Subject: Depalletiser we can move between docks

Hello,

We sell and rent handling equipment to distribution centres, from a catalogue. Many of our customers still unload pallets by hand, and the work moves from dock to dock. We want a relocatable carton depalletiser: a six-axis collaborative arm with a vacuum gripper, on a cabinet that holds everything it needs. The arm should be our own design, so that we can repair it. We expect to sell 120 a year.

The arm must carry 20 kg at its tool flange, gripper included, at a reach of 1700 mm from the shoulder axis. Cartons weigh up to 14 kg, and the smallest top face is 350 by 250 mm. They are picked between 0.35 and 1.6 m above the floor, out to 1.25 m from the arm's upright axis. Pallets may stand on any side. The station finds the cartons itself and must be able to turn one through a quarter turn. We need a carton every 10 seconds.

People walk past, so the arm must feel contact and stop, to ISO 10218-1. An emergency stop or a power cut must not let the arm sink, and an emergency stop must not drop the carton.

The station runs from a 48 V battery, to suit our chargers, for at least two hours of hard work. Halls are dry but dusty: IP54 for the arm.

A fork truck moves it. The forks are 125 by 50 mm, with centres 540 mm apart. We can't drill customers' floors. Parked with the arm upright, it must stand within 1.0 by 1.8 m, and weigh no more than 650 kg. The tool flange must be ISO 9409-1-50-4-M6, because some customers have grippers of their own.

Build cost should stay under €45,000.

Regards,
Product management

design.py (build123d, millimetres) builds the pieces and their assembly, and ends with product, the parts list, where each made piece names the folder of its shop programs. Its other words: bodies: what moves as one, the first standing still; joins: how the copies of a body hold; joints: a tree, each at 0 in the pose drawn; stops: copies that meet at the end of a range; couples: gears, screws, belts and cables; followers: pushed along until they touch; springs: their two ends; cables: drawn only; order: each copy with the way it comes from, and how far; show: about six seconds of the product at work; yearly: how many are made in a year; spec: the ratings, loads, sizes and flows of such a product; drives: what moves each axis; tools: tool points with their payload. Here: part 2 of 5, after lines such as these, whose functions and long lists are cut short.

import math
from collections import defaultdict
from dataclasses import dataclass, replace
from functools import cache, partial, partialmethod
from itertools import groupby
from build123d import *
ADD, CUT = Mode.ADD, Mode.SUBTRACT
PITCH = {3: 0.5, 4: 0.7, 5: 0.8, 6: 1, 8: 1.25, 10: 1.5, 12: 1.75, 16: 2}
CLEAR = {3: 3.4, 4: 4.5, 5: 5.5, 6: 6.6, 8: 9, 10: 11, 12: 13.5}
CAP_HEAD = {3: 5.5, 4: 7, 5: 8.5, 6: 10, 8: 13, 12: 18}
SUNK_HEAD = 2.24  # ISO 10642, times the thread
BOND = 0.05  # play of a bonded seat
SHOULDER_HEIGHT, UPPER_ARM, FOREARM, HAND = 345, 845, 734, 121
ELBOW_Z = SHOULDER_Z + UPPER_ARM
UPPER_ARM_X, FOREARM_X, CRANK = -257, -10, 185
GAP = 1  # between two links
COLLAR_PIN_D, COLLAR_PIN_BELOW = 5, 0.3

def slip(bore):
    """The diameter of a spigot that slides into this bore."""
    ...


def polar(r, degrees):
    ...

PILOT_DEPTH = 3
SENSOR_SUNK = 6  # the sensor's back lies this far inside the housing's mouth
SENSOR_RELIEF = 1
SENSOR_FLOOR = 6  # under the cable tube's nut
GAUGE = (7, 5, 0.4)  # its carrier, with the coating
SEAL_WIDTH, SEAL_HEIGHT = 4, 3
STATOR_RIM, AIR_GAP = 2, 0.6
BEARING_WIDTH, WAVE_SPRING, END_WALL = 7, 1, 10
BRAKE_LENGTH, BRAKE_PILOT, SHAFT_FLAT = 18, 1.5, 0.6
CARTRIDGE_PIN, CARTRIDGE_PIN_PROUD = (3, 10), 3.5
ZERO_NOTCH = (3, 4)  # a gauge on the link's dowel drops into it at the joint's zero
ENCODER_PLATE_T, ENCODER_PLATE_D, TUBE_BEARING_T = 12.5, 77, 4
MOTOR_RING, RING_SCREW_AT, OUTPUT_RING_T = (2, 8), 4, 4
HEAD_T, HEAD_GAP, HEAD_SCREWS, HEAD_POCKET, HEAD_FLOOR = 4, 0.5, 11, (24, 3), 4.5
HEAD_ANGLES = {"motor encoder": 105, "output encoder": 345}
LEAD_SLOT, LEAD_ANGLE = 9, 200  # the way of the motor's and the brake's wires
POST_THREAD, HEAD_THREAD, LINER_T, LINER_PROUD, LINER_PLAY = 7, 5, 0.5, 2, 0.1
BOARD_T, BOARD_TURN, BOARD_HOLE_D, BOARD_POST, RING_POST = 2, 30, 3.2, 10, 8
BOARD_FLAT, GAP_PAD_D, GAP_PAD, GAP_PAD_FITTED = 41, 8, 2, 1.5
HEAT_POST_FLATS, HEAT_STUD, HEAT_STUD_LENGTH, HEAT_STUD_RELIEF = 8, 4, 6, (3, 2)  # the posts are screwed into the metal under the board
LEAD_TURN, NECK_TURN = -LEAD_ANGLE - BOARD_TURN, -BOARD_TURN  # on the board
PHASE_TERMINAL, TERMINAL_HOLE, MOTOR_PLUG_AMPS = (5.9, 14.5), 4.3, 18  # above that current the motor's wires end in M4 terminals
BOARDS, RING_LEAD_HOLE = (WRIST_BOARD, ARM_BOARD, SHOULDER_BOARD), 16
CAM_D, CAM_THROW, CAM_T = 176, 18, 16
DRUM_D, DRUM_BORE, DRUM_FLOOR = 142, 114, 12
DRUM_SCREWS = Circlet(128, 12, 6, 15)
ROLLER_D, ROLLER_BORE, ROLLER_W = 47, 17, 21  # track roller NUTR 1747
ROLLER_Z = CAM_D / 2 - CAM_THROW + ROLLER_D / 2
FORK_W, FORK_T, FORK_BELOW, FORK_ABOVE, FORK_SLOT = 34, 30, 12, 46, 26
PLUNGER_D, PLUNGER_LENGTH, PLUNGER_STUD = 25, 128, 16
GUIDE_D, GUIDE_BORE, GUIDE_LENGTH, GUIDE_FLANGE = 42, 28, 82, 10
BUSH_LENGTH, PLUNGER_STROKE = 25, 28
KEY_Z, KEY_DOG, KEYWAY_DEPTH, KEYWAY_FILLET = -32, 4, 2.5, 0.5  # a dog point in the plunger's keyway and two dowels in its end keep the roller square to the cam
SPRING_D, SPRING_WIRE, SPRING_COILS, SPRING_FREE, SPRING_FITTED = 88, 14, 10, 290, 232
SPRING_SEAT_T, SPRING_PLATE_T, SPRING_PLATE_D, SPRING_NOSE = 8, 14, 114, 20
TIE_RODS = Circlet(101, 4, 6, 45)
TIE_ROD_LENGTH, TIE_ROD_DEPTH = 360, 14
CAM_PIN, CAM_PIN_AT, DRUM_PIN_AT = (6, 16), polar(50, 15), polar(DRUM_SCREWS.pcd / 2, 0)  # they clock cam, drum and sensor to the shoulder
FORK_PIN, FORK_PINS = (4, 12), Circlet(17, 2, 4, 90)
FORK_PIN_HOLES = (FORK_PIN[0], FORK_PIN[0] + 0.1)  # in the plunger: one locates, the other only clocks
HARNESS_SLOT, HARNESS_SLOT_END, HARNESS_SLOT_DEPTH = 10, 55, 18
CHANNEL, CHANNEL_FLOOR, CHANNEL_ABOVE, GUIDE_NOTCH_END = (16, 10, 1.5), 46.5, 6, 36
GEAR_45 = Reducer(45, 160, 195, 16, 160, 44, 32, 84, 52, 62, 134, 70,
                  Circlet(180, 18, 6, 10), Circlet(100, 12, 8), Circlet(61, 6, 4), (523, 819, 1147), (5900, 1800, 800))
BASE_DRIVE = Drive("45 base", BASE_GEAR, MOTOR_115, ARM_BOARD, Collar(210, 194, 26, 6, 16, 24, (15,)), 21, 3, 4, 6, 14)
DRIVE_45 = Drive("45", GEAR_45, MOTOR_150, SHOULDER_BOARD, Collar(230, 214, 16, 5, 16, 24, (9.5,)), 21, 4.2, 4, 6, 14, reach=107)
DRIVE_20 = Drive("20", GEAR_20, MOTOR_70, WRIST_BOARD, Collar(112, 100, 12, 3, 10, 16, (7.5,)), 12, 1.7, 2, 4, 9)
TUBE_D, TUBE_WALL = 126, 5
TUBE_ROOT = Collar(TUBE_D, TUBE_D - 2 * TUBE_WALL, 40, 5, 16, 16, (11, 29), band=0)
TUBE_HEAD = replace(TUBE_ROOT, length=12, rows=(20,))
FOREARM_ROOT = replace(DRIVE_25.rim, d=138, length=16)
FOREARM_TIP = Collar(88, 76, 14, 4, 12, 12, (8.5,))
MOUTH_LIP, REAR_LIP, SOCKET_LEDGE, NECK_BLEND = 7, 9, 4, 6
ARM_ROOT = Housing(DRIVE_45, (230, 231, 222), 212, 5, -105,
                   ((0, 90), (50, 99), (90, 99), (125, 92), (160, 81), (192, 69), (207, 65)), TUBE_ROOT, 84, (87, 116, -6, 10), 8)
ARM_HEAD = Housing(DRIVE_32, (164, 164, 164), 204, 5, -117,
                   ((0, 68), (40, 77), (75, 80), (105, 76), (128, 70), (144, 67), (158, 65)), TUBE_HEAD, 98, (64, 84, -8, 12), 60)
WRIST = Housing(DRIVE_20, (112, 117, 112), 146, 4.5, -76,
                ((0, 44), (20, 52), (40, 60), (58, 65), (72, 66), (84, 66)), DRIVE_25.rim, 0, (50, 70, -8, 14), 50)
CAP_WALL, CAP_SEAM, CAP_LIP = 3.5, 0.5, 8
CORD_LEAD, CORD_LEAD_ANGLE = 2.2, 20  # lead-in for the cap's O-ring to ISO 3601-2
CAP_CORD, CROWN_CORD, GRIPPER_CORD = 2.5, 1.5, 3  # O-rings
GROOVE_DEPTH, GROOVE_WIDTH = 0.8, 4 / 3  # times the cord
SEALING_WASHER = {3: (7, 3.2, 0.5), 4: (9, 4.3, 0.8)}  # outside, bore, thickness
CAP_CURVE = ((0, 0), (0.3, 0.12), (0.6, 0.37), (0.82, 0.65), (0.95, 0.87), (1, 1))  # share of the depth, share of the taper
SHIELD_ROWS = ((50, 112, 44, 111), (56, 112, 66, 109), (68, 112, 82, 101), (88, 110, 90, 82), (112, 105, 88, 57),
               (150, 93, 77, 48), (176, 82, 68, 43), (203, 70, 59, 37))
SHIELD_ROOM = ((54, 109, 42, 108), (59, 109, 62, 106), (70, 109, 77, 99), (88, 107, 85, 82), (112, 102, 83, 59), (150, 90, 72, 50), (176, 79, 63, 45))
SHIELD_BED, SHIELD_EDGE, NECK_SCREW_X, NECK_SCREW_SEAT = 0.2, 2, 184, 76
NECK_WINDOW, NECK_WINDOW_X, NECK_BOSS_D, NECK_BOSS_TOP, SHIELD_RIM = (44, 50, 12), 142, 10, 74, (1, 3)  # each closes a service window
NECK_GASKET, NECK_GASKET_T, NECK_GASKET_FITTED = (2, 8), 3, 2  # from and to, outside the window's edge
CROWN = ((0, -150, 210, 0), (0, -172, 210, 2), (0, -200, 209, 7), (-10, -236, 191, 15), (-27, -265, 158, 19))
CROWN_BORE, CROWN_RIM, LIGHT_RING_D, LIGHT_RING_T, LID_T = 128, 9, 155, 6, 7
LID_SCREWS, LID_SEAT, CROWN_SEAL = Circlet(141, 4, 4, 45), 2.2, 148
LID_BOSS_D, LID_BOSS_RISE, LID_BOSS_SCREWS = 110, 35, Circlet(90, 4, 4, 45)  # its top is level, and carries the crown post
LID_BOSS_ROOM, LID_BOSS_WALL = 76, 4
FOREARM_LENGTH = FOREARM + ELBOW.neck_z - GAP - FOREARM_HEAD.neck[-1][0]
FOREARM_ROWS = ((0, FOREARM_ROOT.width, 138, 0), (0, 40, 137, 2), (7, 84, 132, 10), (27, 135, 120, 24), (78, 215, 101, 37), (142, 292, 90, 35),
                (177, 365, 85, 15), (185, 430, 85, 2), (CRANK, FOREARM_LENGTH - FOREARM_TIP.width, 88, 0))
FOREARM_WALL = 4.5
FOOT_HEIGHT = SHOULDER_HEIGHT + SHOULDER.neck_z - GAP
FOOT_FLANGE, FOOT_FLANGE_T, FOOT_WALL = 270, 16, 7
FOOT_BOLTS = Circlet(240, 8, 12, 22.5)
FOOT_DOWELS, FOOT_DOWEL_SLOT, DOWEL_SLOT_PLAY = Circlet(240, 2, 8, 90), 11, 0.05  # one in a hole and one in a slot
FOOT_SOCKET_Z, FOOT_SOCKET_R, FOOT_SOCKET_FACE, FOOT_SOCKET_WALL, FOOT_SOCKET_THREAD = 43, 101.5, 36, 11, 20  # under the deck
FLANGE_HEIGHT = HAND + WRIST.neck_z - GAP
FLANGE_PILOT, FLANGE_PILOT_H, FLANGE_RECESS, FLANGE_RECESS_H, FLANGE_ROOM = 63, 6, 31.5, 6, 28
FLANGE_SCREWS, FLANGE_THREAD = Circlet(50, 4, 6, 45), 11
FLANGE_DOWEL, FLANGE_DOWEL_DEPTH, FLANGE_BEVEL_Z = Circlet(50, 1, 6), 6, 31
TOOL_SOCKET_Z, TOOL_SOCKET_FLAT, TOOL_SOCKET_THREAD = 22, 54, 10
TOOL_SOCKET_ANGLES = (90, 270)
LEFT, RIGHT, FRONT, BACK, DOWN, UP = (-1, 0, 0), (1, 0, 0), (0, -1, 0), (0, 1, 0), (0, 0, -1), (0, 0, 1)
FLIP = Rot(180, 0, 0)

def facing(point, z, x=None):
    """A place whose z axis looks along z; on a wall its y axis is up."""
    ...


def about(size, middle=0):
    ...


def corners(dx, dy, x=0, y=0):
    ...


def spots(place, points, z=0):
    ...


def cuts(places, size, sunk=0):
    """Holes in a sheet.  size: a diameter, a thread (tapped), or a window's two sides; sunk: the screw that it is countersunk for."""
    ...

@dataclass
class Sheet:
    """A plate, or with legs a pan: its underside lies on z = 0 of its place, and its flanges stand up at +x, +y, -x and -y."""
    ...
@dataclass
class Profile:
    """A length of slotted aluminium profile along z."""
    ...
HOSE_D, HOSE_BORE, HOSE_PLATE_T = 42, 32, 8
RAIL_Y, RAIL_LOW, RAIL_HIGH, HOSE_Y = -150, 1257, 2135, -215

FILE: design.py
CLAMP_ZS, CLAMP_H, CLAMP_WALL, CLAMP_EAR, CLAMP_EYE_X, CLAMP_SCREW_XS, CLAMP_SLIT = (1545, 1945), 22, 7, 14, -112, (72, -149), 1
CLAMP_SCREW, STRAP_SCREW, CLAMP_PILOT, CLAMP_HEAD_ROOM = (4.8, 25), (4.8, 16), 3.85, 10.5
SADDLE_D, SADDLE_ZS, SADDLE_FLAT, SADDLE_BEVEL = 192, (-102, -42), 90, (34, 45)  # the wide band round the elbow's neck; heights count from J3
SADDLE_SCREWS = [(x, SADDLE_ZS[0] + 9) for x in about(SADDLE_D - 16)]
STRAP_W, STRAP_PAD_Z, STRAP_SCREWS = 70, -26, corners(48, 26, 0, -68)
RAIL_SCREW_ZS = [z + dz for z in (CLAMP_ZS[0], ELBOW_Z + STRAP_PAD_Z) for dz in about(24)]
RAIL_FOOT_SCREWS = [facing((UPPER_ARM_X, RAIL_Y - 20, RAIL_LOW + z), FRONT) for z in (17, 35)]
HOSE_RAIL = Profile(40, RAIL_HIGH - RAIL_LOW, (1,), tuple((at.position.Z - RAIL_LOW, CLEAR[6]) for at in RAIL_FOOT_SCREWS),
                    plain=True, sunk=tuple(z - RAIL_LOW for z in RAIL_SCREW_ZS))
RAIL_FOOT_T, RAIL_FOOT_SIZE, RAIL_FOOT_H, RAIL_FOOT_EAVES = 3, (84, 44), 59, 20
RETRACTOR, RETRACTOR_SCREWS = Pos(UPPER_ARM_X, RAIL_Y - 40, RAIL_LOW - RAIL_FOOT_T), [(-27, 0), (27, 0)]
RAIL_FOOT = Sheet(Pos(UPPER_ARM_X, RAIL_Y - 20 - RAIL_FOOT_SIZE[1] / 2, RAIL_LOW - RAIL_FOOT_T), RAIL_FOOT_T, RAIL_FOOT_SIZE,
                  cuts(spots(RETRACTOR, [*RETRACTOR_SCREWS, (0, 0)]) + RAIL_FOOT_SCREWS, CLEAR[6]), (0, RAIL_FOOT_H, 0, 0), gable=RAIL_FOOT_EAVES)

# Vacuum gripper: twelve cups hold 570 N at 0.3 bar below the room.  A lip spreads to 70 mm, and the valve of a cup that misses the carton shuts.
ADAPTER_D, ADAPTER_H, ADAPTER_SPIGOT, ADAPTER_DOWEL, DOWEL_PROUD = 70, 42, 3.5, 12, 4
GRIPPER, GRIPPER_FLOOR, GRIPPER_RIM, GRIPPER_CORNER, CUP_PLATE_T = (278, 204, 22), 8, 16, 22, 8
RIM_SCREW_IN, RIM_SEAL_IN = 4.5, 11
G1, G14, G18 = (33.25, 2.309), (13.16, 1.337), (9.73, 0.907)  # pipe threads to ISO 228, made up with sealant: diameter and pitch
HOSE_PORT, SENSOR_PORT = (-84, 48), (84, -48)
SWIVEL_FLATS, SWIVEL_H, SWIVEL_BORE, SWIVEL_TIP = 41, 22, 26, 60  # the hose's tail turns in it, so the wrist doesn't twist the hose
SWIVEL_FLOOR, SWIVEL_RACE_D, SWIVEL_RACE_ZS, SWIVEL_PLAY = 4, 36, (8, 14), 0.05
CUP_PITCH, FLOW_VALVE_H = 74, 18
CUPS = [(CUP_PITCH * (i - 1.5), CUP_PITCH * j) for i in range(4) for j in (-1, 0, 1)]
CUP_PLATE_SCREWS = corners(GRIPPER[0] - 2 * RIM_SCREW_IN, CUP_PITCH) + [at for x in (3 * CUP_PITCH, CUP_PITCH) for at in corners(x, GRIPPER[1] - 2 * RIM_SCREW_IN)]
CUP_PLATE = Sheet(Pos(), CUP_PLATE_T, GRIPPER[:2], cuts(spots(Pos(), CUPS), G14[0]) + cuts(spots(Pos(), CUP_PLATE_SCREWS), CLEAR[4]), corner=GRIPPER_CORNER)
HAND_BRACKET_SCREWS, HAND_BRACKET_THREAD = [(x, GRIPPER[1] / 2 - GRIPPER_RIM / 2) for x in about(30)], 9
HAND_CAMERA = facing((0, GRIPPER[1] / 2 + 8, -26), BACK)  # it looks past the cups at the stack
HAND_BRACKET = Sheet(Pos(0, GRIPPER[1] / 2 - 8) * FLIP, 3, (50, 32),
                     cuts(spots(Pos(), HAND_BRACKET_SCREWS), CLEAR[5]) + cuts([HAND_CAMERA], CLEAR[6]), (0, 0, 0, 40))


# ================================================================ features that many pieces share

def rod(d, z0, z1, mode=ADD):
    """A cylinder along z, at each of the current places."""
    with Locations((0, 0, (z0 + z1) / 2)):
        Cylinder(d / 2, abs(z1 - z0), mode=mode)


def block(xs, ys, zs, mode=ADD):
    """A box between the given bounds."""
    with Locations(tuple(sum(pair) / 2 for pair in (xs, ys, zs))):
        Box(*(abs(b - a) for a, b in (xs, ys, zs)), mode=mode)


def holes(points, d, z0, z1):
    with Locations(*points):
        rod(d, z0, z1, CUT)


def outline(points, plane=Plane.XY):
    with BuildSketch(plane) as sketch:
        with BuildLine():
            Polyline(*points, close=True)
        make_face()
    return sketch.sketch


def half_section(profile):
    """The sketch of a round piece, from its corners as (diameter, z)."""
    return outline([(d / 2, z) for d, z in profile], Plane.XZ)


def broken(*profile):
    """A profile of (diameter, z) in which a corner (diameter, z, size) is chamfered."""
    out = []
    for k, (d, z, *size) in enumerate(profile):
        for near in (profile[k - 1], profile[(k + 1) % len(profile)]) if size else ():
            share = size[0] / math.hypot((near[0] - d) / 2, near[1] - z)
            out.append((d + (near[0] - d) * share, z + (near[1] - z) * share))
        if not size:
            out.append((d, z))
    return out


def turned(profile):
    with BuildPart() as piece:
        revolve(half_section(profile), Axis.Z)
    return piece.part


def sleeve(d, bore, z0, z1):
    return turned([(bore, z0), (d, z0), (d, z1), (bore, z1)])


def hexagon(flats, z):
    with BuildSketch(Plane.XY.offset(z)) as sketch:
        RegularPolygon(flats / 2, 6, major_radius=False)
    return sketch.sketch


def rounded(width, height, radius, z=0, at=(0, 0)):
    with BuildSketch(Plane.XY.offset(z)) as sketch:
        with Locations(at):
            RectangleRounded(width, height, radius)
    return sketch.sketch


def row_plane(x, z, tilt):
    return Plane(Pos(x, 0, z) * Rot(0, tilt, 0) * Rot(0, 0, 180))


def lofted(rows):
    """A smooth body through round sections (x, z, diameter, tilt about y)."""
    with BuildPart() as body:
        for x, z, d, tilt in rows:
            with BuildSketch(row_plane(x, z, tilt)):
                Circle(d / 2)
        loft()
    return body.part


@cache
def blind_thread(m, depth):
    """The room of a blind tapped hole under z = 0: the thread, and the drill's run-on."""
    core, floor = round(m - PITCH[m], 1), -depth - 3 * PITCH[m]
    return turned([(0, 0), (m, 0), (m, -depth), (core, -depth), (core, floor), (0, floor - 0.18 * core)])


def tapped(points, m, z, depth, way=1):
    """Blind tapped holes in the face at z, which looks along way."""
    cutter = blind_thread(m, depth)
    with Locations(*[Pos(x, y, z) * Rot(0 if way > 0 else 180, 0, 0) for x, y in points]):
        add(cutter, mode=CUT)


def reamed(places, d, depth, milled=True):
    """Blind dowel holes.  On the mill the drill goes on 1 mm past the reamer; on the drill press the reamer follows it."""
    end = [(d, -depth), (d - 0.2, -depth), (d - 0.2, -depth - 1)] if milled else [(d, -depth - 1)]
    cutter = turned([(0, 0), (d, 0), *end, (0, -depth - 1 - 0.18 * d)])
    with Locations(*places):
        add(cutter, mode=CUT)


@cache
def countersink(m, depth):
    """The room of an ISO 10642 screw whose head's top lies on z = 0."""
    head, hole = SUNK_HEAD * m, CLEAR[m]
    return turned([(0, 1), (head + 2, 1), (hole, (hole - head) / 2), (hole, -depth), (0, -depth)])


def cut_socket(collar, mouth):
    """Bore, lead-in, band seat, countersinks and dowel hole of a socket that runs along +z of the place mouth."""
    bore = turned([(0, 0), (collar.bore + 1, 0), (collar.bore, 0.5), (collar.bore, collar.width), (0, collar.width)])
    seats = [sleeve(collar.d + 4, collar.seat, 0, collar.width)] if collar.band else []
    sink = countersink(collar.screw, (collar.d - collar.bore) / 2 + 1)
    with Locations(mouth):
        add([bore, *seats], mode=CUT)
    with Locations(*[mouth * spot for spot in collar.spots]):
        add(sink, mode=CUT)
    holes([mouth * collar.pin], COLLAR_PIN_D, 1, (collar.bore - collar.seat) / 2 - 1)


def cut_radial_holes(collar, mouth, bore):
    """The threads and the dowel's hole through a spigot, down to its bore."""
    holes([mouth * spot for spot in collar.spots], collar.screw, 0, (bore - collar.seat) / 2 - 0.5)
    holes([mouth * collar.pin], COLLAR_PIN_D, 0, (bore - collar.seat) / 2 - 1)


# ================================================================ castings and covers of the arm

def barrel_body(h, wall=0):
    """The barrel's skin, or with a wall the room behind its lips."""
    front, back = (-MOUTH_LIP, -h.length + REAR_LIP * bool(h.cap)) if wall else (0, -h.length)
    side = [(wall - d / 2, z) for d, z in zip(h.barrel, (front, -h.length / 2, back))]
    with BuildPart() as body:
        with BuildSketch(Plane.XZ):
            with BuildLine():
                if len(set(h.barrel)) > 1:
                    Spline(*side)
                else:
                    Line(side[0], side[-1])
                Polyline(side[-1], (0, back), (0, front), side[0])
            make_face()
        revolve(axis=Axis.Z)
        if not h.cap:
            x, z, d, tilt = CROWN[-1]
            dz, dx = polar(CROWN_RIM, tilt)
            top = (x + dx + 4, z + dz, d + 2, tilt) if wall else CROWN[-1]
            add(lofted([*[(x, z, d - 2 * wall * (1 + tilt / 60), tilt) for x, z, d, tilt in CROWN[:-1]], top]))
    return body.part


def neck_body(h, wall=0):
    """The neck's skin, or with a wall the room in it, which narrows to the throat."""
    *flare, end = [(x, r - wall) for x, r in h.neck]
    if wall and h.spigot_bore:
        flare, end = flare[:-1], (end[0] - 6, h.throat / 2)
    elif wall:
        (x, r), flare = flare[-1], flare[:-2]
        flare, end = [*flare, (x - 12, r)], (x - 4, h.throat / 2)
    with BuildPart() as body:
        with BuildSketch(Plane.XZ.shift_origin((0, 0, h.neck_z))):
            with BuildLine():
                Spline(*flare)
                Polyline(flare[-1], end, (end[0], 0), (0, 0), flare[0])
            make_face()
        revolve(axis=Axis((0, 0, h.neck_z), (1, 0, 0)))
    return body.part


@cache
def housing_skin(h):
    barrel, neck = barrel_body(h), neck_body(h)
    with BuildPart() as skin:
        add([barrel, neck])
        crease = [e for e in skin.edges() if all(body.shell().distance_to(e @ 0.4) < 0.01 for body in (barrel, neck))]
        fillet(crease, NECK_BLEND)
    return skin.part


@cache
def housing_room(h):
    """The cored room, less the ring that the cartridge is screwed to."""
    low = h.seat_z - h.drive.ring_t
    ring = sleeve(max(h.barrel) - 2, h.drive.carrier_d - 2 * SOCKET_LEDGE, low, h.seat_z)
    with BuildPart() as room:
        add([barrel_body(h, h.wall), neck_body(h, h.wall)])
        add(ring, mode=CUT)
    return room.part


def crown_plane():
    """The shoulder's slanted top, +z outward."""
    x, z, _, tilt = CROWN[-1]
    return Plane(Pos(x, 0, z) * Rot(0, tilt, 0) * Rot(180, 0, 0))


def zero_notch(h):
    """On the rim of the mouth, beside the next link's dowel."""
    return polar(h.barrel[0] / 2, 360 / h.drive.rim.count)


NECK_SIDES = {f"{name} neck cover": Pos(0, 0, ARM_ROOT.neck_z) * Rot(turn, 0, 0)
              for name, turn in (("Back", 90), ("Front", -90))}  # on the neck's axis, +z outward


def neck_boss():
    """The flat for a shield's screw, with draft."""
    return Pos(NECK_SCREW_X, 0, NECK_BOSS_TOP) * turned([(0, 0), (NECK_BOSS_D, 0), (NECK_BOSS_D + 0.5, -6), (0, -6)])


def cord_lead(h):
    """The lead-in of the cap's bore as (diameter, z), from the face inward."""
    return [(h.rear_bore + 2 * CORD_LEAD * math.tan(math.radians(CORD_LEAD_ANGLE)), -h.length), (h.rear_bore, CORD_LEAD - h.length)]


def make_housing(h):
    fixing, collar, end = h.drive.gear.fixing, h.collar, h.neck_end.location
    mouth = broken((0, 0), (h.seal_bore + 1, 0), (h.seal_bore, -0.5), (h.seal_bore, -SEAL_WIDTH),
                   (h.mouth_bore, -SEAL_WIDTH), (h.mouth_bore, -MOUTH_LIP - 1), (0, -MOUTH_LIP - 1))
    with BuildPart() as housing:
        add(housing_skin(h))
        add(housing_room(h), mode=CUT)
        revolve(half_section(mouth), Axis.Z, mode=CUT)
        rod(h.drive.carrier_d, h.seat_z, h.seat_z - h.drive.ring_t, CUT)
        holes(fixing.points, fixing.screw, h.seat_z, h.seat_z - h.drive.ring_t)
        holes([h.drive.pin], CARTRIDGE_PIN[0], h.seat_z, h.seat_z - h.drive.ring_t)
        holes([zero_notch(h)], ZERO_NOTCH[0], 0, -ZERO_NOTCH[1])
        if h.spigot_bore:
            spigot = broken((0, 0), (slip(collar.bore), 0), (slip(collar.bore), h.spigot_length, 0.5), (0, h.spigot_length))
            add(end * turned(spigot))
            cut_radial_holes(collar, end, h.throat)
        else:
            cut_socket(collar, end * Rot(180, 0, 0))
        holes([end], h.throat, collar.width, -24)
        if h.drive.reach:
            rod_hole = blind_thread(TIE_RODS.screw, TIE_ROD_DEPTH + 2)
            with Locations(*[end * Pos(x, y, collar.width) for x, y in TIE_RODS.points]):
                add(rod_hole, mode=CUT)
            with BuildSketch(Plane(end * Pos(0, 0, collar.width))):
                SlotCenterPoint((0, 0), (HARNESS_SLOT_END - HARNESS_SLOT / 2, 0), HARNESS_SLOT)
                Rectangle(2 * HARNESS_SLOT_END, 2 * HARNESS_SLOT, align=(Align.MAX, Align.CENTER), mode=CUT)
            extrude(amount=-HARNESS_SLOT_DEPTH, mode=CUT)
            for side in NECK_SIDES.values():
                with BuildSketch(Plane(side * Pos(NECK_WINDOW_X, 0))):
                    RectangleRounded(*NECK_WINDOW)
                extrude(amount=h.barrel[1], mode=CUT)
                add(side * neck_boss())
                holes([side * Pos(NECK_SCREW_X, 0)], 4, 0, h.barrel[1])
        if h.cap:
            inside = REAR_LIP + 1 - h.length
            revolve(half_section([(0, -h.length), *cord_lead(h), (h.rear_bore, inside), (0, inside)]), Axis.Z, mode=CUT)
        else:
            with Locations(crown_plane().location):
                rod(CROWN_BORE, 0, -CROWN_RIM - 2, CUT)
                holes(LID_SCREWS.points, LID_SCREWS.screw, 0, -CROWN_RIM - 2)
            inner, outer = about(2 * GROOVE_WIDTH * CROWN_CORD, CROWN_SEAL + CROWN_CORD)
            add(crown_plane().location * sleeve(outer, inner, 1, -GROOVE_DEPTH * CROWN_CORD), mode=CUT)
    return housing.part


def swollen(h, barrel, neck):
    """The housing, with more on the radius of its barrel and of its neck."""
    return replace(h, barrel=tuple(d + 2 * barrel for d in h.barrel), neck=tuple((x, r + neck) for x, r in h.neck))


def window_frame(inner, outer, z=0):
    """A strip round the neck's window, between two distances from its edge, that reaches outward from z."""
    width, height, radius = NECK_WINDOW
    with BuildPart() as frame:
        with BuildSketch(Plane.XY.offset(z)), Locations((NECK_WINDOW_X, 0)):
            for more, mode in ((outer, ADD), (inner, CUT)):
                RectangleRounded(width + 2 * more, height + 2 * more, radius + more, mode=mode)
        extrude(amount=ARM_ROOT.barrel[1] / 2)
    return frame.part


def neck_under(side, more):
    return side.inverse() * neck_body(swollen(ARM_ROOT, 0, more))


def shield_body(rows):
    with BuildPart() as body:
        for x, middle, half, edge in rows:
            with BuildSketch(Plane.YZ.offset(x)):
                with BuildLine():
                    ThreePointArc((-half, edge), (0, middle), (half, edge))
                    Polyline((half, edge), (0, 0), (-half, edge))
                make_face()
        loft()
    return body.part


def make_neck_cover(name):
    """A raised shield, hollow but for the gasket's land.  A rim locates it in the window, and its screw draws it down."""
    side, (play, wall), land = NECK_SIDES[name], SHIELD_RIM, 2 * NECK_GASKET[1] + 6
    with BuildPart() as shield:
        add(shield_body(SHIELD_ROWS))
        fillet(shield.faces().sort_by(Axis.Z)[-1].edges(), SHIELD_EDGE)
    with BuildPart() as room:
        add(shield_body(SHIELD_ROOM))
        block((NECK_WINDOW_X - (NECK_WINDOW[0] + land) / 2, NECK_SCREW_X), about(NECK_WINDOW[1] + land), (0, ARM_ROOT.barrel[1]), CUT)
    rim = window_frame(-wall, -play, NECK_BOSS_TOP) & shield.part
    recess = window_frame(NECK_GASKET[0] - 0.5, NECK_GASKET[1] + 0.5) & neck_under(side, NECK_GASKET_FITTED)
    bed = side.inverse() * housing_skin(swollen(ARM_ROOT, SHIELD_BED, SHIELD_BED))
    with BuildPart() as cover:
        add(shield.part)
        add(bed, mode=CUT)
        add(room.part, mode=CUT)
        add(recess, mode=CUT)
        add(rim)
        with Locations((NECK_SCREW_X, 0)):
            rod(NECK_BOSS_D + 2, 0, NECK_BOSS_TOP, CUT)
            rod(CLEAR[4], 0, NECK_SCREW_SEAT, CUT)
            rod(SEALING_WASHER[4][0] + 1, NECK_SCREW_SEAT, ARM_ROOT.barrel[1], CUT)
    return cover.part


def make_neck_gasket():
    """As it lies on the neck, before the shield squeezes it."""
    side = NECK_SIDES["Back neck cover"]
    strip, top, neck = window_frame(*NECK_GASKET), neck_under(side, NECK_GASKET_T), neck_under(side, 0)
    with BuildPart() as gasket:
        add(strip)
        add(top, mode=Mode.INTERSECT)
        add(neck, mode=CUT)
    return gasket.part


def cap_rows(h, wall=0):
    depth, face, shift, tilt = h.cap
    rim, face, start = h.barrel[2] - 2.3 * wall, face - 1.2 * wall, -h.length - CAP_SEAM
    return [(shift * taper, start - (depth - wall) * along, rim + (face - rim) * taper, tilt * along) for along, taper in CAP_CURVE]


def cap_face(h):
    """The cap's slanted end face, +z outward."""
    x, z, _, tilt = cap_rows(h)[-1]
    return Pos(x, 0, z) * Rot(0, tilt, 0) * Rot(180, 0, 0)


def cap_groove(h):
    return h.rear_bore - 2 * GROOVE_DEPTH * CAP_CORD


def make_cap(h):
    """A domed cap on three standoffs, sealed in the barrel by an O-ring on its lip."""
    rim, lip, groove, seat = -h.length - CAP_SEAM, h.rear_bore - 0.6, cap_groove(h), h.cap_seat_z
    near, far = about(GROOVE_WIDTH * CAP_CORD, rim + CAP_LIP / 2)
    lip_profile = broken((groove - 4, rim - 2.5), (h.barrel[2] - 5, rim - 2.5), (h.barrel[2] - 5, rim), (lip, rim), (lip, near),
                         (groove, near), (groove, far), (lip, far), (lip, rim + CAP_LIP, 0.6), (groove - 4, rim + CAP_LIP))
    skin, posts = lofted(cap_rows(h)), h.drive.plate_posts.points
    with BuildPart() as room:
        add(lofted(cap_rows(h, CAP_WALL)))
        holes(posts, 11, seat, seat - 100)
    with BuildPart() as cap:
        add(skin)
        add(room.part, mode=CUT)
        revolve(half_section(lip_profile), Axis.Z)
        if seat > rim:
            with Locations(*posts):
                rod(11, rim, seat)
        holes(posts, CLEAR[3], seat, seat - 4)
        holes(posts, SEALING_WASHER[3][0] + 0.6, seat - 3, seat - 100)
        if h is WRIST:
            holes([cap_face(h)], 8, 1, -CAP_WALL - 2)  # lead of the guiding buttons, whose foil seals the hole
    return cap.part


def make_light_ring():
    with BuildPart() as ring:
        rod(LIGHT_RING_D, 0, LIGHT_RING_T)
        rod(CROWN_BORE - 4, 0, LIGHT_RING_T, CUT)
        holes(LID_SCREWS.points, CLEAR[LID_SCREWS.screw], 0, LIGHT_RING_T)
    return ring.part


LID_BOSS = Pos(0, 0, -LIGHT_RING_T) * Rot(0, CROWN[-1][3], 0) * Pos(0, 0, LID_BOSS_RISE)


def make_shoulder_lid():
    r = LIGHT_RING_D / 2
    with BuildPart() as boss:
        with Locations(LID_BOSS):
            rod(LID_BOSS_D, 0, -2 * LID_BOSS_RISE)
        split(bisect_by=Plane.XY.offset(LID_BOSS_WALL))
    with BuildPart() as lid:
        with BuildSketch(Plane.XZ):
            with BuildLine():
                Polyline((0, LID_T), (0, 3.5), (r - 24, 3), (r - 20, 0), (r, 0), (r - 1, 2.5))
                Spline((r - 1, 2.5), (r - 8, 5.5), (r - 30, 6.6), (0, LID_T), tangents=((-1, 1.2), (-1, 0)))
            make_face()
        revolve(axis=Axis.Z)
        add(boss.part)
        holes([LID_BOSS], LID_BOSS_ROOM, -LID_BOSS_WALL, -2 * LID_BOSS_RISE)
        holes(spots(LID_BOSS, LID_BOSS_SCREWS.points), LID_BOSS_SCREWS.screw + 1, 0, -9)
        holes(LID_SCREWS.points, CLEAR[LID_SCREWS.screw], 0, LID_T)
        holes(LID_SCREWS.points, SEALING_WASHER[4][0] + 0.6, LID_SEAT, LID_T)
    return lid.part


def forearm_tip():
    """The mouth of the forearm's upper socket, +z inward."""
    return Pos(CRANK, 0, FOREARM_LENGTH) * Rot(180, 0, 0)


@cache
def forearm_skin():
    with BuildPart() as skin:
        add(lofted(FOREARM_ROWS))
        rod(FOREARM_ROOT.d, 0, FOREARM_ROOT.width)
        with Locations(forearm_tip()):
            rod(FOREARM_TIP.d, 0, FOREARM_TIP.width)
    return skin.part


@cache
def forearm_room():
    rows = [(x, z, d - 2 * FOREARM_WALL, tilt) for x, z, d, tilt in FOREARM_ROWS]
    (x0, z0, d0, _), (x1, z1, d1, _) = rows[0], rows[-1]
    return lofted([(x0, z0 + 6, d0, 0), *rows[1:-1], (x1, z1 - 6, d1, 0)])


def make_forearm():
    with BuildPart() as forearm:
        add(forearm_skin())
        add(forearm_room(), mode=CUT)
        for collar, mouth in ((FOREARM_ROOT, Location()), (FOREARM_TIP, forearm_tip())):
            holes([mouth], collar.bore - 2 * SOCKET_LEDGE, 0, collar.width + 8)
            cut_socket(collar, mouth)
    return forearm.part


FOOT_MOUTH = facing((0, 0, FOOT_HEIGHT), DOWN, FRONT)


def foot_socket():
    return Plane((FOOT_SOCKET_R, 0, FOOT_SOCKET_Z), x_dir=(0, 0, -1), z_dir=(1, 0, 0))


@cache
def foot_skin():
    d = BASE_DRIVE.rim.d
    with BuildPart() as skin:
        revolve(half_section([(0, 0), (FOOT_FLANGE, 0), (FOOT_FLANGE, FOOT_FLANGE_T), (d + 6, FOOT_FLANGE_T), (d + 6, FOOT_FLANGE_T + 7),
                              (d, FOOT_FLANGE_T + 14), (d, FOOT_HEIGHT), (0, FOOT_HEIGHT)]), Axis.Z)
    return skin.part


@cache
def foot_room():
    collar = BASE_DRIVE.rim
    wide, throat, ledge = collar.d - 2 * FOOT_WALL, collar.bore - 2 * SOCKET_LEDGE, FOOT_HEIGHT - collar.width - 4
    with BuildPart() as room:
        revolve(half_section([(0, 0), (wide, 0), (wide, ledge - 10), (throat, ledge), (throat, FOOT_HEIGHT), (0, FOOT_HEIGHT)]), Axis.Z)
        holes([foot_socket().location], FOOT_SOCKET_FACE, 0, -FOOT_SOCKET_WALL)
    return room.part


def make_foot():
    with BuildPart() as foot:
        add(foot_skin())
        add(foot_room(), mode=CUT)
        cut_socket(BASE_DRIVE.rim, FOOT_MOUTH)
        holes(FOOT_BOLTS.points, CLEAR[FOOT_BOLTS.screw], 0, FOOT_FLANGE_T)
        holes(FOOT_DOWELS.points[:1], FOOT_DOWELS.screw, 0, FOOT_FLANGE_T)
        with BuildSketch():
            with Locations(FOOT_DOWELS.points[1]):
                SlotOverall(FOOT_DOWEL_SLOT, FOOT_DOWELS.screw + DOWEL_SLOT_PLAY, rotation=90)
        extrude(amount=FOOT_FLANGE_T, mode=CUT)
        holes([foot_socket().location], FOOT_SOCKET_FACE, 0, 10)
        holes([foot_socket().location], FOOT_SOCKET_THREAD, 0, -FOOT_SOCKET_WALL)
    return foot.part


TUBE_LENGTH = UPPER_ARM - ARM_ROOT.neck[-1][0] - ARM_HEAD.neck[-1][0]
TUBE_SOCKETS = ((TUBE_ROOT, Location()), (TUBE_HEAD, Pos(0, 0, TUBE_LENGTH) * FLIP))


def make_upper_arm_tube():
    with BuildPart() as tube:
        rod(TUBE_D, 0, TUBE_LENGTH)
        rod(TUBE_ROOT.bore - 1, 0, TUBE_LENGTH, CUT)
        for collar, mouth in TUBE_SOCKETS:
            cut_socket(collar, mouth)
    return tube.part


BAND_ARC = 359.5

def make_band(collar):
    """A rolled strip with adhesive on its back, over a collar's screws."""
    with BuildPart() as band:
        section = half_section([(collar.seat, 0), (collar.d, 0), (collar.d, collar.width - 0.5), (collar.seat, collar.width - 0.5)])
        revolve(section, Axis.Z, BAND_ARC)
    return band.part


# ================================================================ made pieces of a joint

def carrier_profile(drive):
    """From the flange's face: the bores, then the outside."""
    gear, motor = drive.gear, drive.motor
    face, step, stator = -gear.nose, -gear.nose - gear.depth - 1.5, drive.stack_z - motor.stack
    room, tail, spring = motor.d - 2 * STATOR_RIM, min(motor.d + 9, drive.carrier_d - 1), drive.wall_z - BEARING_WIDTH - WAVE_SPRING
    seat = motor.d + BOND
    mouth = [(gear.body, face, 0.5), (gear.body, step), (seat, step, 0.5)] if gear.body > seat else [(seat, face, 0.5)]
    inside = broken((gear.flange, face), *mouth, (seat, stator),
                    (room, stator), (room, drive.wall_z), (motor.bearing, drive.wall_z, 0.4), (motor.bearing, spring),
                    (motor.bearing - 5, spring), (motor.bearing - 5, drive.back_z))[1:]
    end = drive.back_z - BRAKE_PILOT
    outside = [(tail - 1, end), (tail, end + 0.5), (tail, step - 5), (drive.carrier_d - 1, step - 5),
               (slip(drive.carrier_d), step - 4), (slip(drive.carrier_d), drive.seat_z), (gear.flange, drive.seat_z), (gear.flange, face)]
    return inside, brake_recess(motor, drive.back_z, -1), list(dict.fromkeys(outside))


def brake_recess(motor, z, way):
    """The pilot in which the brake is centred, from its floor at z to its mouth."""
    bore, mouth = motor.brake_d + BOND, z + way * BRAKE_PILOT
    return [(bore, z), (bore, mouth - way * 0.3), (bore + 0.6, mouth)]


def make_motor_carrier(drive):
    gear, motor = drive.gear, drive.motor
    inside, recess, outside = carrier_profile(drive)
    end = drive.back_z - BRAKE_PILOT
    with BuildPart() as carrier:
        revolve(half_section(inside + recess + outside), Axis.Z)
        holes(gear.fixing.points, CLEAR[gear.fixing.screw], -gear.nose, drive.seat_z)
        holes([drive.pin], CARTRIDGE_PIN[0] + 0.2, -gear.nose, drive.seat_z)
        holes(motor.brake.points, motor.brake.screw, drive.wall_z, drive.back_z)
        holes([polar(motor.lead_r, LEAD_ANGLE)], motor.lead_hole, drive.wall_z, end)
        if drive.board.on_carrier:
            tapped(drive.board.posts.points, drive.board.posts.screw, end, POST_THREAD, -1)
            tapped(drive.board.heat_holes, HEAT_STUD, end, POST_THREAD, -1)
    return carrier.part


def shaft_profile(drive):
    """From the collar's face: the bores, then the outside from the tail.  The bearing seat is k5."""
    gear, motor = drive.gear, drive.motor
    face, tail, seat = -gear.length, drive.plate_z - MOTOR_RING[1], drive.wall_z - BEARING_WIDTH - 0.5
    collar, hub, end = max(gear.input, motor.bore) + 5, motor.bore - BOND, motor.journal - BOND
    shoulder = min(motor.journal + 3, gear.drive.pcd - CAP_HEAD[gear.drive.screw] - 0.2)
    inside = [(gear.input + 0.8, face + PILOT_DEPTH), (gear.input, face + PILOT_DEPTH - 0.4), (gear.input, face),
              (motor.shaft_bore, face), (motor.shaft_bore, tail)]
    outside = [(end - 0.6, tail), (end, tail + 0.3), (end, seat - 0.5), (motor.journal + 0.01, seat), (motor.journal + 0.01, drive.wall_z),
               (shoulder, drive.wall_z), (shoulder, drive.hub_z), (hub - 1, drive.hub_z), (hub, drive.hub_z + 0.5),
               (hub, face - PILOT_DEPTH), (collar, face - PILOT_DEPTH), (collar, face + PILOT_DEPTH)]
    return inside, outside


def make_rotor_shaft(drive):
    inside, outside = shaft_profile(drive)
    screws, flat = drive.gear.drive, drive.motor.journal / 2 - SHAFT_FLAT
    with BuildPart() as shaft:
        revolve(half_section(inside + outside), Axis.Z)
        holes(screws.points, CLEAR[screws.screw], -drive.gear.length, drive.hub_z)
        for side in (-1, 1):  # flats for the brake's hub and the encoder ring's set screw
            block(about(20), (side * flat, side * (flat + 2)), (drive.back_z, drive.ring_z), CUT)
    return shaft.part


def sensor_profile(drive):
    """From the rim's face: the recess and bore, the back, and the rim."""
    top, rim, pilot, bore = SENSOR_SUNK + GAP + drive.rim.width, slip(drive.rim.bore), slip(drive.sensor_pilot), drive.motor.tube.seat
    low, room = 0.5 - PILOT_DEPTH, drive.sensor_screws.pcd - 2 * drive.sensor_screws.screw - 6
    return ([(drive.rim_bore, top), (drive.rim_bore, drive.web), (room, drive.web), (room, SENSOR_FLOOR), (bore, SENSOR_FLOOR), (bore, low)],
            [(pilot - 1, low), (pilot, low + 0.5), (pilot, 0), (drive.sensor_hub, 0), (drive.sensor_hub, SENSOR_RELIEF),
             (rim - 1, SENSOR_RELIEF), (rim, SENSOR_RELIEF + 0.8)],
            [(rim, top - 0.6), (rim - 1.2, top)])


def sensor_window(drive, inset=0):
    """Corners of the window after the blade on +x, anticlockwise from the inner one; and its inner and outer radius."""
    inner, outer, side = drive.window_radii[0] + inset, drive.window_radii[1] - inset, drive.blade / 2 + inset
    near, far = (math.degrees(math.asin(side / r)) for r in (inner, outer))
    pitch = 360 / drive.blades
    return [polar(inner, near), polar(outer, far), polar(outer, pitch - far), polar(inner, pitch - near)], inner, outer


def gauge_places(drive):
    """On both flanks of four blades, at half their height; each opposite pair of blades is one full bridge."""
    x, z = drive.window_radii[0] + drive.blade_fillet + GAUGE[0] / 2, (SENSOR_RELIEF + drive.web) / 2
    return [Rot(0, 0, 90 * k) * facing((x, way[1] * drive.blade / 2, z), way) for k in range(4) for way in (FRONT, BACK)]


def make_torque_sensor(drive):
    """A hub and a rim, joined by blades that bend under the joint's torque."""
    inside, back, rim = sensor_profile(drive)
    (corner, inner, outer), screws = sensor_window(drive), drive.sensor_screws
    with BuildSketch() as window:
        with BuildLine():
            Line(*corner[:2])
            RadiusArc(*corner[1:3], -outer)
            Line(*corner[2:])
            RadiusArc(corner[3], corner[0], inner)
        make_face()
        fillet(window.vertices(), drive.blade_fillet)
    with BuildPart() as sensor:
        revolve(half_section(inside + back + rim), Axis.Z)
        with BuildSketch(), PolarLocations(0, drive.blades):
            add(window.sketch)
        extrude(amount=drive.web, mode=CUT)
        holes(screws.points, CLEAR[screws.screw], 0, drive.web)
        cut_radial_holes(drive.rim, Pos(0, 0, SENSOR_SUNK + GAP), drive.rim_bore - 2)
        if drive.reach:
            holes([DRUM_PIN_AT], CAM_PIN[0] + 0.1, 0, drive.web)
    return sensor.part


def tube_profile(drive):
    """Each end from its face to its shoulder: the seat of bearing and encoder ring, and the thread and pilot for the sensor."""
    tube, (low, high) = drive.motor.tube, drive.tube_ends
    rear, front, seat = drive.ring_z + TUBE_BEARING_T, drive.reach + 0.5 - PILOT_DEPTH, tube.seat - BOND
    return ([(seat - 0.6, low), (seat, low + 0.3), (seat, drive.ring_z - 0.5), (tube.seat + 0.01, drive.ring_z), (tube.seat + 0.01, rear), (tube.d, rear)],
            [(seat - 1.2, high), (seat, high - 0.6), (seat, front), (tube.d, front)])


def make_cable_tube(drive):
    (rear, front), bore = tube_profile(drive), drive.motor.tube.bore
    return turned([(bore, rear[0][1]), *rear, *front[::-1], (bore, front[0][1])])


def head_screws(motor, angle=0):
    return [tuple(Vector(motor.ring / 2 + 5.5, y).rotate(Axis.Z, angle))[:2] for y in about(HEAD_SCREWS)]


def plate_profile(motor):
    """From the brake's back: the bores, and the outside."""
    room, bearing, step = motor.ring + 2, motor.tube.bearing[1], TUBE_BEARING_T - ENCODER_PLATE_T
    return ([*brake_recess(motor, 0, 1)[::-1], (room, 0), (room, step), (bearing, step), (bearing, -ENCODER_PLATE_T)],
            [(motor.plate_d, -ENCODER_PLATE_T), (motor.plate_d, BRAKE_PILOT)])


def plate_cuts(motor):
    """Angle, width, corner radius, inner end and floor of the read head's pocket and of the slot for the leads; both are open to the rim."""
    return [(HEAD_ANGLES["motor encoder"], *HEAD_POCKET, motor.ring / 2 - 2, -HEAD_FLOOR),
            (LEAD_ANGLE, LEAD_SLOT, 4, motor.brake_d / 2 - 3, BRAKE_PILOT + 0.5)]


def make_encoder_plate(motor, board):
    inside, outside = plate_profile(motor)
    with BuildPart() as plate:
        revolve(half_section(inside + outside), Axis.Z)
        for angle, width, radius, end, floor in plate_cuts(motor):
            with BuildSketch(Plane.XY.offset(floor)), PolarLocations(end + 20, 1, angle):
                RectangleRounded(40, width, radius)
            extrude(amount=-ENCODER_PLATE_T - floor, mode=CUT)
        holes(motor.brake.points, CLEAR[motor.brake.screw], 0, -ENCODER_PLATE_T)
        holes(head_screws(motor, HEAD_ANGLES["motor encoder"]), 3, 0, -HEAD_FLOOR)
        tapped(board.posts.points, board.posts.screw, -ENCODER_PLATE_T, POST_THREAD, -1)
        tapped(board.heat_holes, HEAT_STUD, -ENCODER_PLATE_T, POST_THREAD, -1)
        tapped(head_screws(motor, HEAD_ANGLES["output encoder"]), 3, -ENCODER_PLATE_T, HEAD_THREAD, -1)
    return plate.part


def make_heat_post(height):
    neck, width = HEAT_STUD_RELIEF
    with BuildPart() as post:
        extrude(hexagon(HEAT_POST_FLATS, 0), height)
        revolve(half_section(broken((0, 0), (neck, 0), (neck, -width), (HEAT_STUD, -width), (HEAT_STUD, -HEAT_STUD_LENGTH, 0.4), (0, -HEAT_STUD_LENGTH))), Axis.Z)
    return post.part


def make_disc(d, length):
    with BuildPart() as disc:
        rod(d, 0, length)
    return disc.part


def make_drive_board(kind):
    with BuildPart() as board:
        rod(kind.d, 0, BOARD_T)
        rod(kind.bore, 0, BOARD_T, CUT)
        holes(kind.holes.points, BOARD_HOLE_D, 0, BOARD_T)
        if kind.amps[0] > MOTOR_PLUG_AMPS:
            holes([kind.plugs[phase][:2] for phase in "UVW"], TERMINAL_HOLE, 0, BOARD_T)
        for angle in kind.flats:
            with Locations(Rot(0, 0, angle)):
                block((BOARD_FLAT, kind.d), about(kind.d), (0, BOARD_T), CUT)
        if kind.on_carrier:
            holes([polar(kind.lead_r, LEAD_TURN)], RING_LEAD_HOLE, 0, BOARD_T)
    return board.part


# ================================================================ gravity compensator

def make_cam():
    with BuildPart() as cam:
        with Locations((-CAM_THROW, 0)):
            rod(CAM_D, 0, CAM_T)
        revolve(half_section([(0, 0), (GEAR_45.pilot, 0), (GEAR_45.pilot, CAM_T - 0.6), (GEAR_45.pilot + 1.2, CAM_T), (0, CAM_T)]), Axis.Z, mode=CUT)
        holes(GEAR_45.out.points, CLEAR[GEAR_45.out.screw], 0, CAM_T)
        holes([CAM_PIN_AT], CAM_PIN[0] + 0.2, 0, CAM_T)
    return cam.part


DRUM_INSIDE = [(DRUM_BORE + 1.2, DRIVE_45.reach), (DRUM_BORE, DRIVE_45.reach - 0.6), (DRUM_BORE, CAM_T + DRUM_FLOOR),
               (50, CAM_T + DRUM_FLOOR), (50, -2.5)]
DRUM_OUTSIDE = [(GEAR_45.pilot - 1, -2.5), (slip(GEAR_45.pilot), -2), (slip(GEAR_45.pilot), CAM_T), (DRUM_D - 10, CAM_T), (DRUM_D, CAM_T + 5), (DRUM_D, DRIVE_45.reach)]
DRUM_THREAD, CAM_PIN_DEPTH = 12, 8
DRUM_PINS = (Pos(*CAM_PIN_AT, CAM_T) * FLIP, Pos(*DRUM_PIN_AT, DRIVE_45.reach))


def make_cam_drum():
    with BuildPart() as drum:
        revolve(half_section(DRUM_INSIDE + DRUM_OUTSIDE), Axis.Z)
        holes(GEAR_45.out.points, CLEAR[GEAR_45.out.screw], CAM_T, CAM_T + DRUM_FLOOR)
        tapped(DRUM_SCREWS.points, DRUM_SCREWS.screw, DRIVE_45.reach, DRUM_THREAD)
        reamed(DRUM_PINS, CAM_PIN[0], CAM_PIN_DEPTH, False)
    return drum.part


FORK_GAP, FORK_COUNTERBORE = ROLLER_W + 0.4, (14, 9)
PIN_SCREWS = [facing((x, -FORK_T / 2, 0), FRONT) for x in about((FORK_W + FORK_GAP) / 2)]


def make_roller_fork():
    with BuildPart() as fork:
        block(about(FORK_W), about(FORK_T), (-FORK_BELOW, FORK_ABOVE))
        block(about(FORK_GAP), about(FORK_T), (-FORK_BELOW, FORK_SLOT), CUT)
        holes([Rot(0, 90, 0)], ROLLER_BORE, *about(FORK_W))
        holes(PIN_SCREWS, 3, 0, -FORK_T / 2)
        rod(CLEAR[8], FORK_SLOT, FORK_ABOVE, CUT)
        rod(FORK_COUNTERBORE[0], FORK_SLOT, FORK_SLOT + FORK_COUNTERBORE[1], CUT)
        reamed(spots(Pos(), FORK_PINS.points, FORK_ABOVE), FORK_PIN[0], FORK_PIN[1] / 2)
    return fork.part


ROLLER_PIN_D = ROLLER_BORE - 0.02


def make_roller_pin():
    return turned(broken((0, 0), (ROLLER_PIN_D, 0, 0.6), (ROLLER_PIN_D, FORK_W, 0.6), (0, FORK_W)))


PLUNGER_Z = ROLLER_Z + FORK_ABOVE
GUIDE_Z = ARM_ROOT.neck[-1][0] + TUBE_ROOT.width
KEY_SCREW = facing((GUIDE_D / 2, 0, KEY_Z), RIGHT)
KEYWAY = facing((PLUNGER_D / 2, 0, GUIDE_Z + KEY_Z - PLUNGER_Z - PLUNGER_STROKE / 2), RIGHT, UP)
KEYWAY_LENGTH, KEYWAY_WIDTH = PLUNGER_STROKE + KEY_DOG + 6, KEY_DOG + 0.1


def make_plunger():
    with BuildPart() as plunger:
        rod(slip(PLUNGER_D), 0, PLUNGER_LENGTH)
        chamfer(plunger.edges().filter_by(GeomType.CIRCLE), 0.8)
        tapped([(0, 0)], 8, 0, PLUNGER_STUD, -1)
        tapped([(0, 0)], 8, PLUNGER_LENGTH, PLUNGER_STUD)
        for place, d in zip(spots(FLIP, FORK_PINS.points), FORK_PIN_HOLES):
            reamed([place], d, FORK_PIN[1] / 2 + 1, False)
        with BuildSketch(Plane(KEYWAY)):
            SlotOverall(KEYWAY_LENGTH, KEYWAY_WIDTH)
        extrude(amount=-KEYWAY_DEPTH, mode=CUT)
        fillet(plunger.faces().filter_by(Axis.X).edges(), KEYWAY_FILLET)
    return plunger.part


GUIDE_LOW = GUIDE_FLANGE - GUIDE_LENGTH
GUIDE_INSIDE = [(GUIDE_BORE + 1, GUIDE_FLANGE), (GUIDE_BORE, GUIDE_FLANGE - 0.5), (GUIDE_BORE, GUIDE_LOW + 0.5), (GUIDE_BORE + 1, GUIDE_LOW)]
GUIDE_OUTSIDE = [(GUIDE_D - 1, GUIDE_LOW), (GUIDE_D, GUIDE_LOW + 0.5), (GUIDE_D, -20), (GUIDE_D + 16, -5), (ARM_ROOT.spigot_bore - 1, -5),
                 (slip(ARM_ROOT.spigot_bore), -4.5), (slip(ARM_ROOT.spigot_bore), 0), (SPRING_PLATE_D, 0), (SPRING_PLATE_D, GUIDE_FLANGE)]
SPRING_BORE = SPRING_D - 2 * SPRING_WIRE
SEAT_INSIDE = [(40, SPRING_SEAT_T + SPRING_NOSE), (40, 11), (CLEAR[8], 11), (CLEAR[8], 0)]
SEAT_OUTSIDE = [(SPRING_D, 0), (SPRING_D, SPRING_SEAT_T), (SPRING_BORE - 1, SPRING_SEAT_T),
                (SPRING_BORE - 1, SPRING_SEAT_T + SPRING_NOSE - 3), (SPRING_BORE - 4, SPRING_SEAT_T + SPRING_NOSE)]
PLATE_INSIDE = [(40, SPRING_PLATE_T), (40, -SPRING_NOSE)]
PLATE_OUTSIDE = [(SPRING_BORE - 4, -SPRING_NOSE), (SPRING_BORE - 1, 3 - SPRING_NOSE), (SPRING_BORE - 1, 0),
                 (SPRING_PLATE_D, 0), (SPRING_PLATE_D, SPRING_PLATE_T)]


CHANNEL_NOTCH = CHANNEL[0] + 6
GUIDE_NOTCHES = ((CHANNEL_NOTCH, 3, CHANNEL_FLOOR), (HARNESS_SLOT + 2, 4, GUIDE_NOTCH_END))  # width, corner radius, inner end
CHANNEL_LOW, CHANNEL_HIGH = GUIDE_Z + GUIDE_FLANGE / 2, PLUNGER_Z + PLUNGER_LENGTH + SPRING_SEAT_T + SPRING_FITTED + SPRING_PLATE_T + CHANNEL_ABOVE
CHANNEL_ENDS = [z - CHANNEL_HIGH + CHANNEL_ABOVE + SPRING_PLATE_T / 2 for z in (CHANNEL_LOW, CHANNEL_HIGH)]
CHANNEL_SCREW, CHANNEL_THREAD = facing((CHANNEL_FLOOR, 0, SPRING_PLATE_T / 2), RIGHT), 8


def cut_notches(notches, z0, z1):
    for width, radius, end in notches:
        extrude(rounded(40, width, radius, z0, (end + 20, 0)), z1 - z0, mode=CUT)


def make_plunger_guide():
    with BuildPart() as guide:
        revolve(half_section(GUIDE_INSIDE + GUIDE_OUTSIDE), Axis.Z)
        holes(TIE_RODS.points, CLEAR[TIE_RODS.screw], 0, GUIDE_FLANGE)
        cut_notches(GUIDE_NOTCHES, -5, GUIDE_FLANGE)
        holes([KEY_SCREW], 6, 0, -GUIDE_D / 2)
    return guide.part


def channel_section():
    width, height, wall = CHANNEL
    half = [(wall, width / 2 - wall), (height, width / 2 - wall), (height, width / 2), (0, width / 2)]
    return half + [(x, -y) for x, y in half[::-1]]


def make_harness_channel():
    """Its back faces the spring, and its open side the tube's wall.  It hangs by a screw at z = 0."""
    with BuildPart() as channel:
        extrude(outline(channel_section(), Plane.XY.offset(CHANNEL_ENDS[0])), CHANNEL_ENDS[1] - CHANNEL_ENDS[0])
        holes([facing((0, 0, 0), RIGHT)], CLEAR[3], 0, CHANNEL[2])
    return channel.part


def make_spring_seat():
    return turned(SEAT_INSIDE + SEAT_OUTSIDE)


def make_spring_plate():
    with BuildPart() as plate:
        revolve(half_section(PLATE_INSIDE + PLATE_OUTSIDE), Axis.Z)
        holes(TIE_RODS.points, CLEAR[TIE_RODS.screw], 0, SPRING_PLATE_T)
        cut_notches(GUIDE_NOTCHES[:1], 0, SPRING_PLATE_T)
        with Locations(CHANNEL_SCREW):
            add(blind_thread(3, CHANNEL_THREAD), mode=CUT)
    return plate.part


def make_balance_spring():
    return sleeve(SPRING_D, SPRING_BORE, 0, SPRING_FITTED)


# ================================================================ tool flange and gripper

FLANGE_ROOM_D = DRIVE_20.rim.bore - 2 * SOCKET_LEDGE
FLANGE_OUTSIDE = [(FLANGE_PILOT - 1, FLANGE_HEIGHT), (FLANGE_PILOT, FLANGE_HEIGHT - 0.5), (FLANGE_PILOT, FLANGE_HEIGHT - FLANGE_PILOT_H),
                  (DRIVE_20.rim.d - 14, FLANGE_HEIGHT - FLANGE_PILOT_H), (DRIVE_20.rim.d, FLANGE_BEVEL_Z), (DRIVE_20.rim.d, 0)]
FLANGE_BORE = [(FLANGE_RECESS + 1.2, FLANGE_HEIGHT), (FLANGE_RECESS, FLANGE_HEIGHT - 0.6), (FLANGE_RECESS, FLANGE_HEIGHT - FLANGE_RECESS_H)]
TOOL_SOCKETS = [Rot(0, 0, angle) * Pos(TOOL_SOCKET_FLAT, 0, TOOL_SOCKET_Z) * Rot(0, 90, 0) for angle in TOOL_SOCKET_ANGLES]


def make_tool_flange():
    """The face is ISO 9409-1-50-4-M6."""
    room = [(FLANGE_ROOM_D, 0), (FLANGE_ROOM_D, FLANGE_ROOM), (0, FLANGE_ROOM), (0, FLANGE_HEIGHT - FLANGE_RECESS_H)]
    with BuildPart() as flange:
        revolve(half_section(FLANGE_OUTSIDE + room + FLANGE_BORE[::-1]), Axis.Z)
        cut_socket(DRIVE_20.rim, Location())
        tapped(FLANGE_SCREWS.points, FLANGE_SCREWS.screw, FLANGE_HEIGHT, FLANGE_THREAD)
        reamed(spots(Pos(), FLANGE_DOWEL.points, FLANGE_HEIGHT), FLANGE_DOWEL.screw, FLANGE_DOWEL_DEPTH)
        for side in (-1, 1):
            block(about(40), (side * TOOL_SOCKET_FLAT, side * 60), (DRIVE_20.rim.width + 1, FLANGE_HEIGHT), CUT)
        holes(TOOL_SOCKETS, TOOL_SOCKET_THREAD, 0, -10)
    return flange.part


ADAPTER_END = [(FLANGE_RECESS - 1, -ADAPTER_SPIGOT), (slip(FLANGE_RECESS), 0.5 - ADAPTER_SPIGOT), (slip(FLANGE_RECESS), 0),
               (ADAPTER_D - 2, 0), (ADAPTER_D, 1)]
ADAPTER_BORE = 24
ADAPTER_DOWELS = [end * Pos(FLANGE_DOWEL.points[0]) for end in (FLIP, Pos(0, 0, ADAPTER_H))]


def make_gripper_adapter():
    far = [(d, ADAPTER_H - z) for d, z in ADAPTER_END[::-1]]
    with BuildPart() as adapter:
        revolve(half_section([(ADAPTER_BORE, -ADAPTER_SPIGOT), *ADAPTER_END, *far, (ADAPTER_BORE, ADAPTER_H + ADAPTER_SPIGOT)]), Axis.Z)
        holes(FLANGE_SCREWS.points, CLEAR[FLANGE_SCREWS.screw], 0, ADAPTER_H)
        reamed(ADAPTER_DOWELS, FLANGE_DOWEL.screw, ADAPTER_DOWEL - DOWEL_PROUD)
    return adapter.part


GRIPPER_POCKET = (GRIPPER[0] - 2 * GRIPPER_RIM, GRIPPER[1] - 2 * GRIPPER_RIM, 12)
GRIPPER_THREAD, GRIPPER_DOWEL_DEPTH, GRIPPER_DOWEL_SLOT = 10, DOWEL_PROUD + 0.5, (8, FLANGE_DOWEL.screw + DOWEL_SLOT_PLAY)


def rim_line(inset):
    """Sides and corner radius of a line that runs round the gripper at this distance from its edge."""
    return GRIPPER[0] - 2 * inset, GRIPPER[1] - 2 * inset, GRIPPER_CORNER - inset


def make_gripper_body():
    with BuildPart() as body:
        extrude(rounded(*GRIPPER[:2], GRIPPER_CORNER), GRIPPER[2])
        extrude(rounded(*GRIPPER_POCKET, GRIPPER_FLOOR), GRIPPER[2], mode=CUT)
        recess = [(0, 0), (FLANGE_RECESS + 1.2, 0), (FLANGE_RECESS, 0.6), (FLANGE_RECESS, ADAPTER_SPIGOT + 0.5), (0, ADAPTER_SPIGOT + 0.5)]
        revolve(half_section(recess), Axis.Z, mode=CUT)
        for points, d in ((FLANGE_SCREWS.points, CLEAR[FLANGE_SCREWS.screw]), ([HOSE_PORT], G1[0]), ([SENSOR_PORT], G18[0])):
            holes(points, d, 0, GRIPPER_FLOOR)
        tapped(CUP_PLATE_SCREWS, 4, GRIPPER[2], GRIPPER_THREAD)
        tapped(HAND_BRACKET_SCREWS, 5, 0, HAND_BRACKET_THREAD, -1)
        with BuildSketch(), Locations(*FLANGE_DOWEL.points):
            SlotOverall(*GRIPPER_DOWEL_SLOT)
        extrude(amount=GRIPPER_DOWEL_DEPTH, mode=CUT)
        with BuildSketch(Plane.XY.offset(GRIPPER[2])):
            for inset, mode in zip(about(GROOVE_WIDTH * GRIPPER_CORD, RIM_SEAL_IN), (ADD, CUT)):
                RectangleRounded(*rim_line(inset), mode=mode)
        extrude(amount=-GROOVE_DEPTH * GRIPPER_CORD, mode=CUT)
    return body.part


# ================================================================ hose guide

def cut_clamp_screws(points, d):
    holes([Pos(x, 0, z) * Rot(90, 0, 0) for x, z in points], d, 0, CLAMP_EAR)


def add_rail_pad(width, y, z):
    """A stand-off from y to the back of the hose rail, with holes for two heat-set inserts."""
    block(about(width), (RAIL_Y + 20, y), about(CLAMP_H, z))
    block(about(width), (RAIL_Y + 20, RAIL_Y + 34), about(40, z))
    holes([facing((0, RAIL_Y + 20, height), FRONT) for height in about(24, z)], 5, 0, -11)


def make_tube_clamp(hole, pad=False):
    """Half of a collar for the upper-arm tube, with half an eye for the hose."""
    with BuildPart() as clamp:
        with BuildSketch():
            Circle(TUBE_D / 2 + CLAMP_WALL)
            with Locations((CLAMP_EYE_X, 0)):
                Circle(HOSE_D / 2 + CLAMP_WALL + 1)
            with Locations((sum(CLAMP_SCREW_XS) / 2, 0)):
                RectangleRounded(CLAMP_SCREW_XS[0] - CLAMP_SCREW_XS[1] + 16, 2 * CLAMP_EAR, 2)
            Circle(TUBE_D / 2, mode=CUT)
            with Locations((CLAMP_EYE_X, 0)):
                Circle(HOSE_D / 2 + 1, mode=CUT)
        extrude(amount=CLAMP_H / 2, both=True)
        split(bisect_by=Plane.XZ.offset(CLAMP_SLIT / 2))
        cut_clamp_screws([(x, 0) for x in CLAMP_SCREW_XS], hole)
        if hole > CLAMP_SCREW[0]:
            holes([facing((x, -CLAMP_EAR, 0), FRONT) for x in CLAMP_SCREW_XS], CLAMP_HEAD_ROOM, 0, TUBE_D / 2)
        if pad:
            add_rail_pad(30, -TUBE_D / 2 - 2, 0)
    return clamp.part


def make_saddle(hole):
    """Half of the wide band that closes round the elbow's neck, close under the barrel.  Its two screws lie within its outline."""
    to_elbow = facing((-ARM_HEAD.neck_z, 0, 0), RIGHT, DOWN) * Pos(0.3, 0, 0)
    housing = to_elbow * housing_skin(swollen(ARM_HEAD, 0.5, 0))
    with BuildPart() as saddle:
        rod(SADDLE_D, *SADDLE_ZS)
        for side in (-1, 1):
            x, z = side * SADDLE_D / 2, SADDLE_ZS[1]
            extrude(outline([(x, z), (x - side * SADDLE_BEVEL[0], z), (x, z - SADDLE_BEVEL[1])], Plane.XZ), SADDLE_D, both=True, mode=CUT)
        split(bisect_by=Plane.XZ.offset(CLAMP_SLIT / 2))
        block(about(STRAP_W + 1), (-SADDLE_FLAT, -SADDLE_D), SADDLE_ZS, CUT)
        add(housing, mode=CUT)
        holes([Rot(0, -90, 0)], ARM_HEAD.barrel[2] + 2, SADDLE_D / 2, ARM_HEAD.length + ARM_HEAD.neck_z - 2)  # room for the cap
        cut_clamp_screws(SADDLE_SCREWS, hole)
        for x, z in SADDLE_SCREWS if hole > CLAMP_SCREW[0] else ():
            side = math.copysign(1, x)
            block((x - side * CLAMP_HEAD_ROOM / 2, side * SADDLE_D), (-CLAMP_EAR, -SADDLE_D), (SADDLE_ZS[0], z + CLAMP_HEAD_ROOM / 2), CUT)
        holes([facing((x, -SADDLE_FLAT, z), FRONT) for x, z in STRAP_SCREWS], CLAMP_PILOT, 0, -11)
    return saddle.part
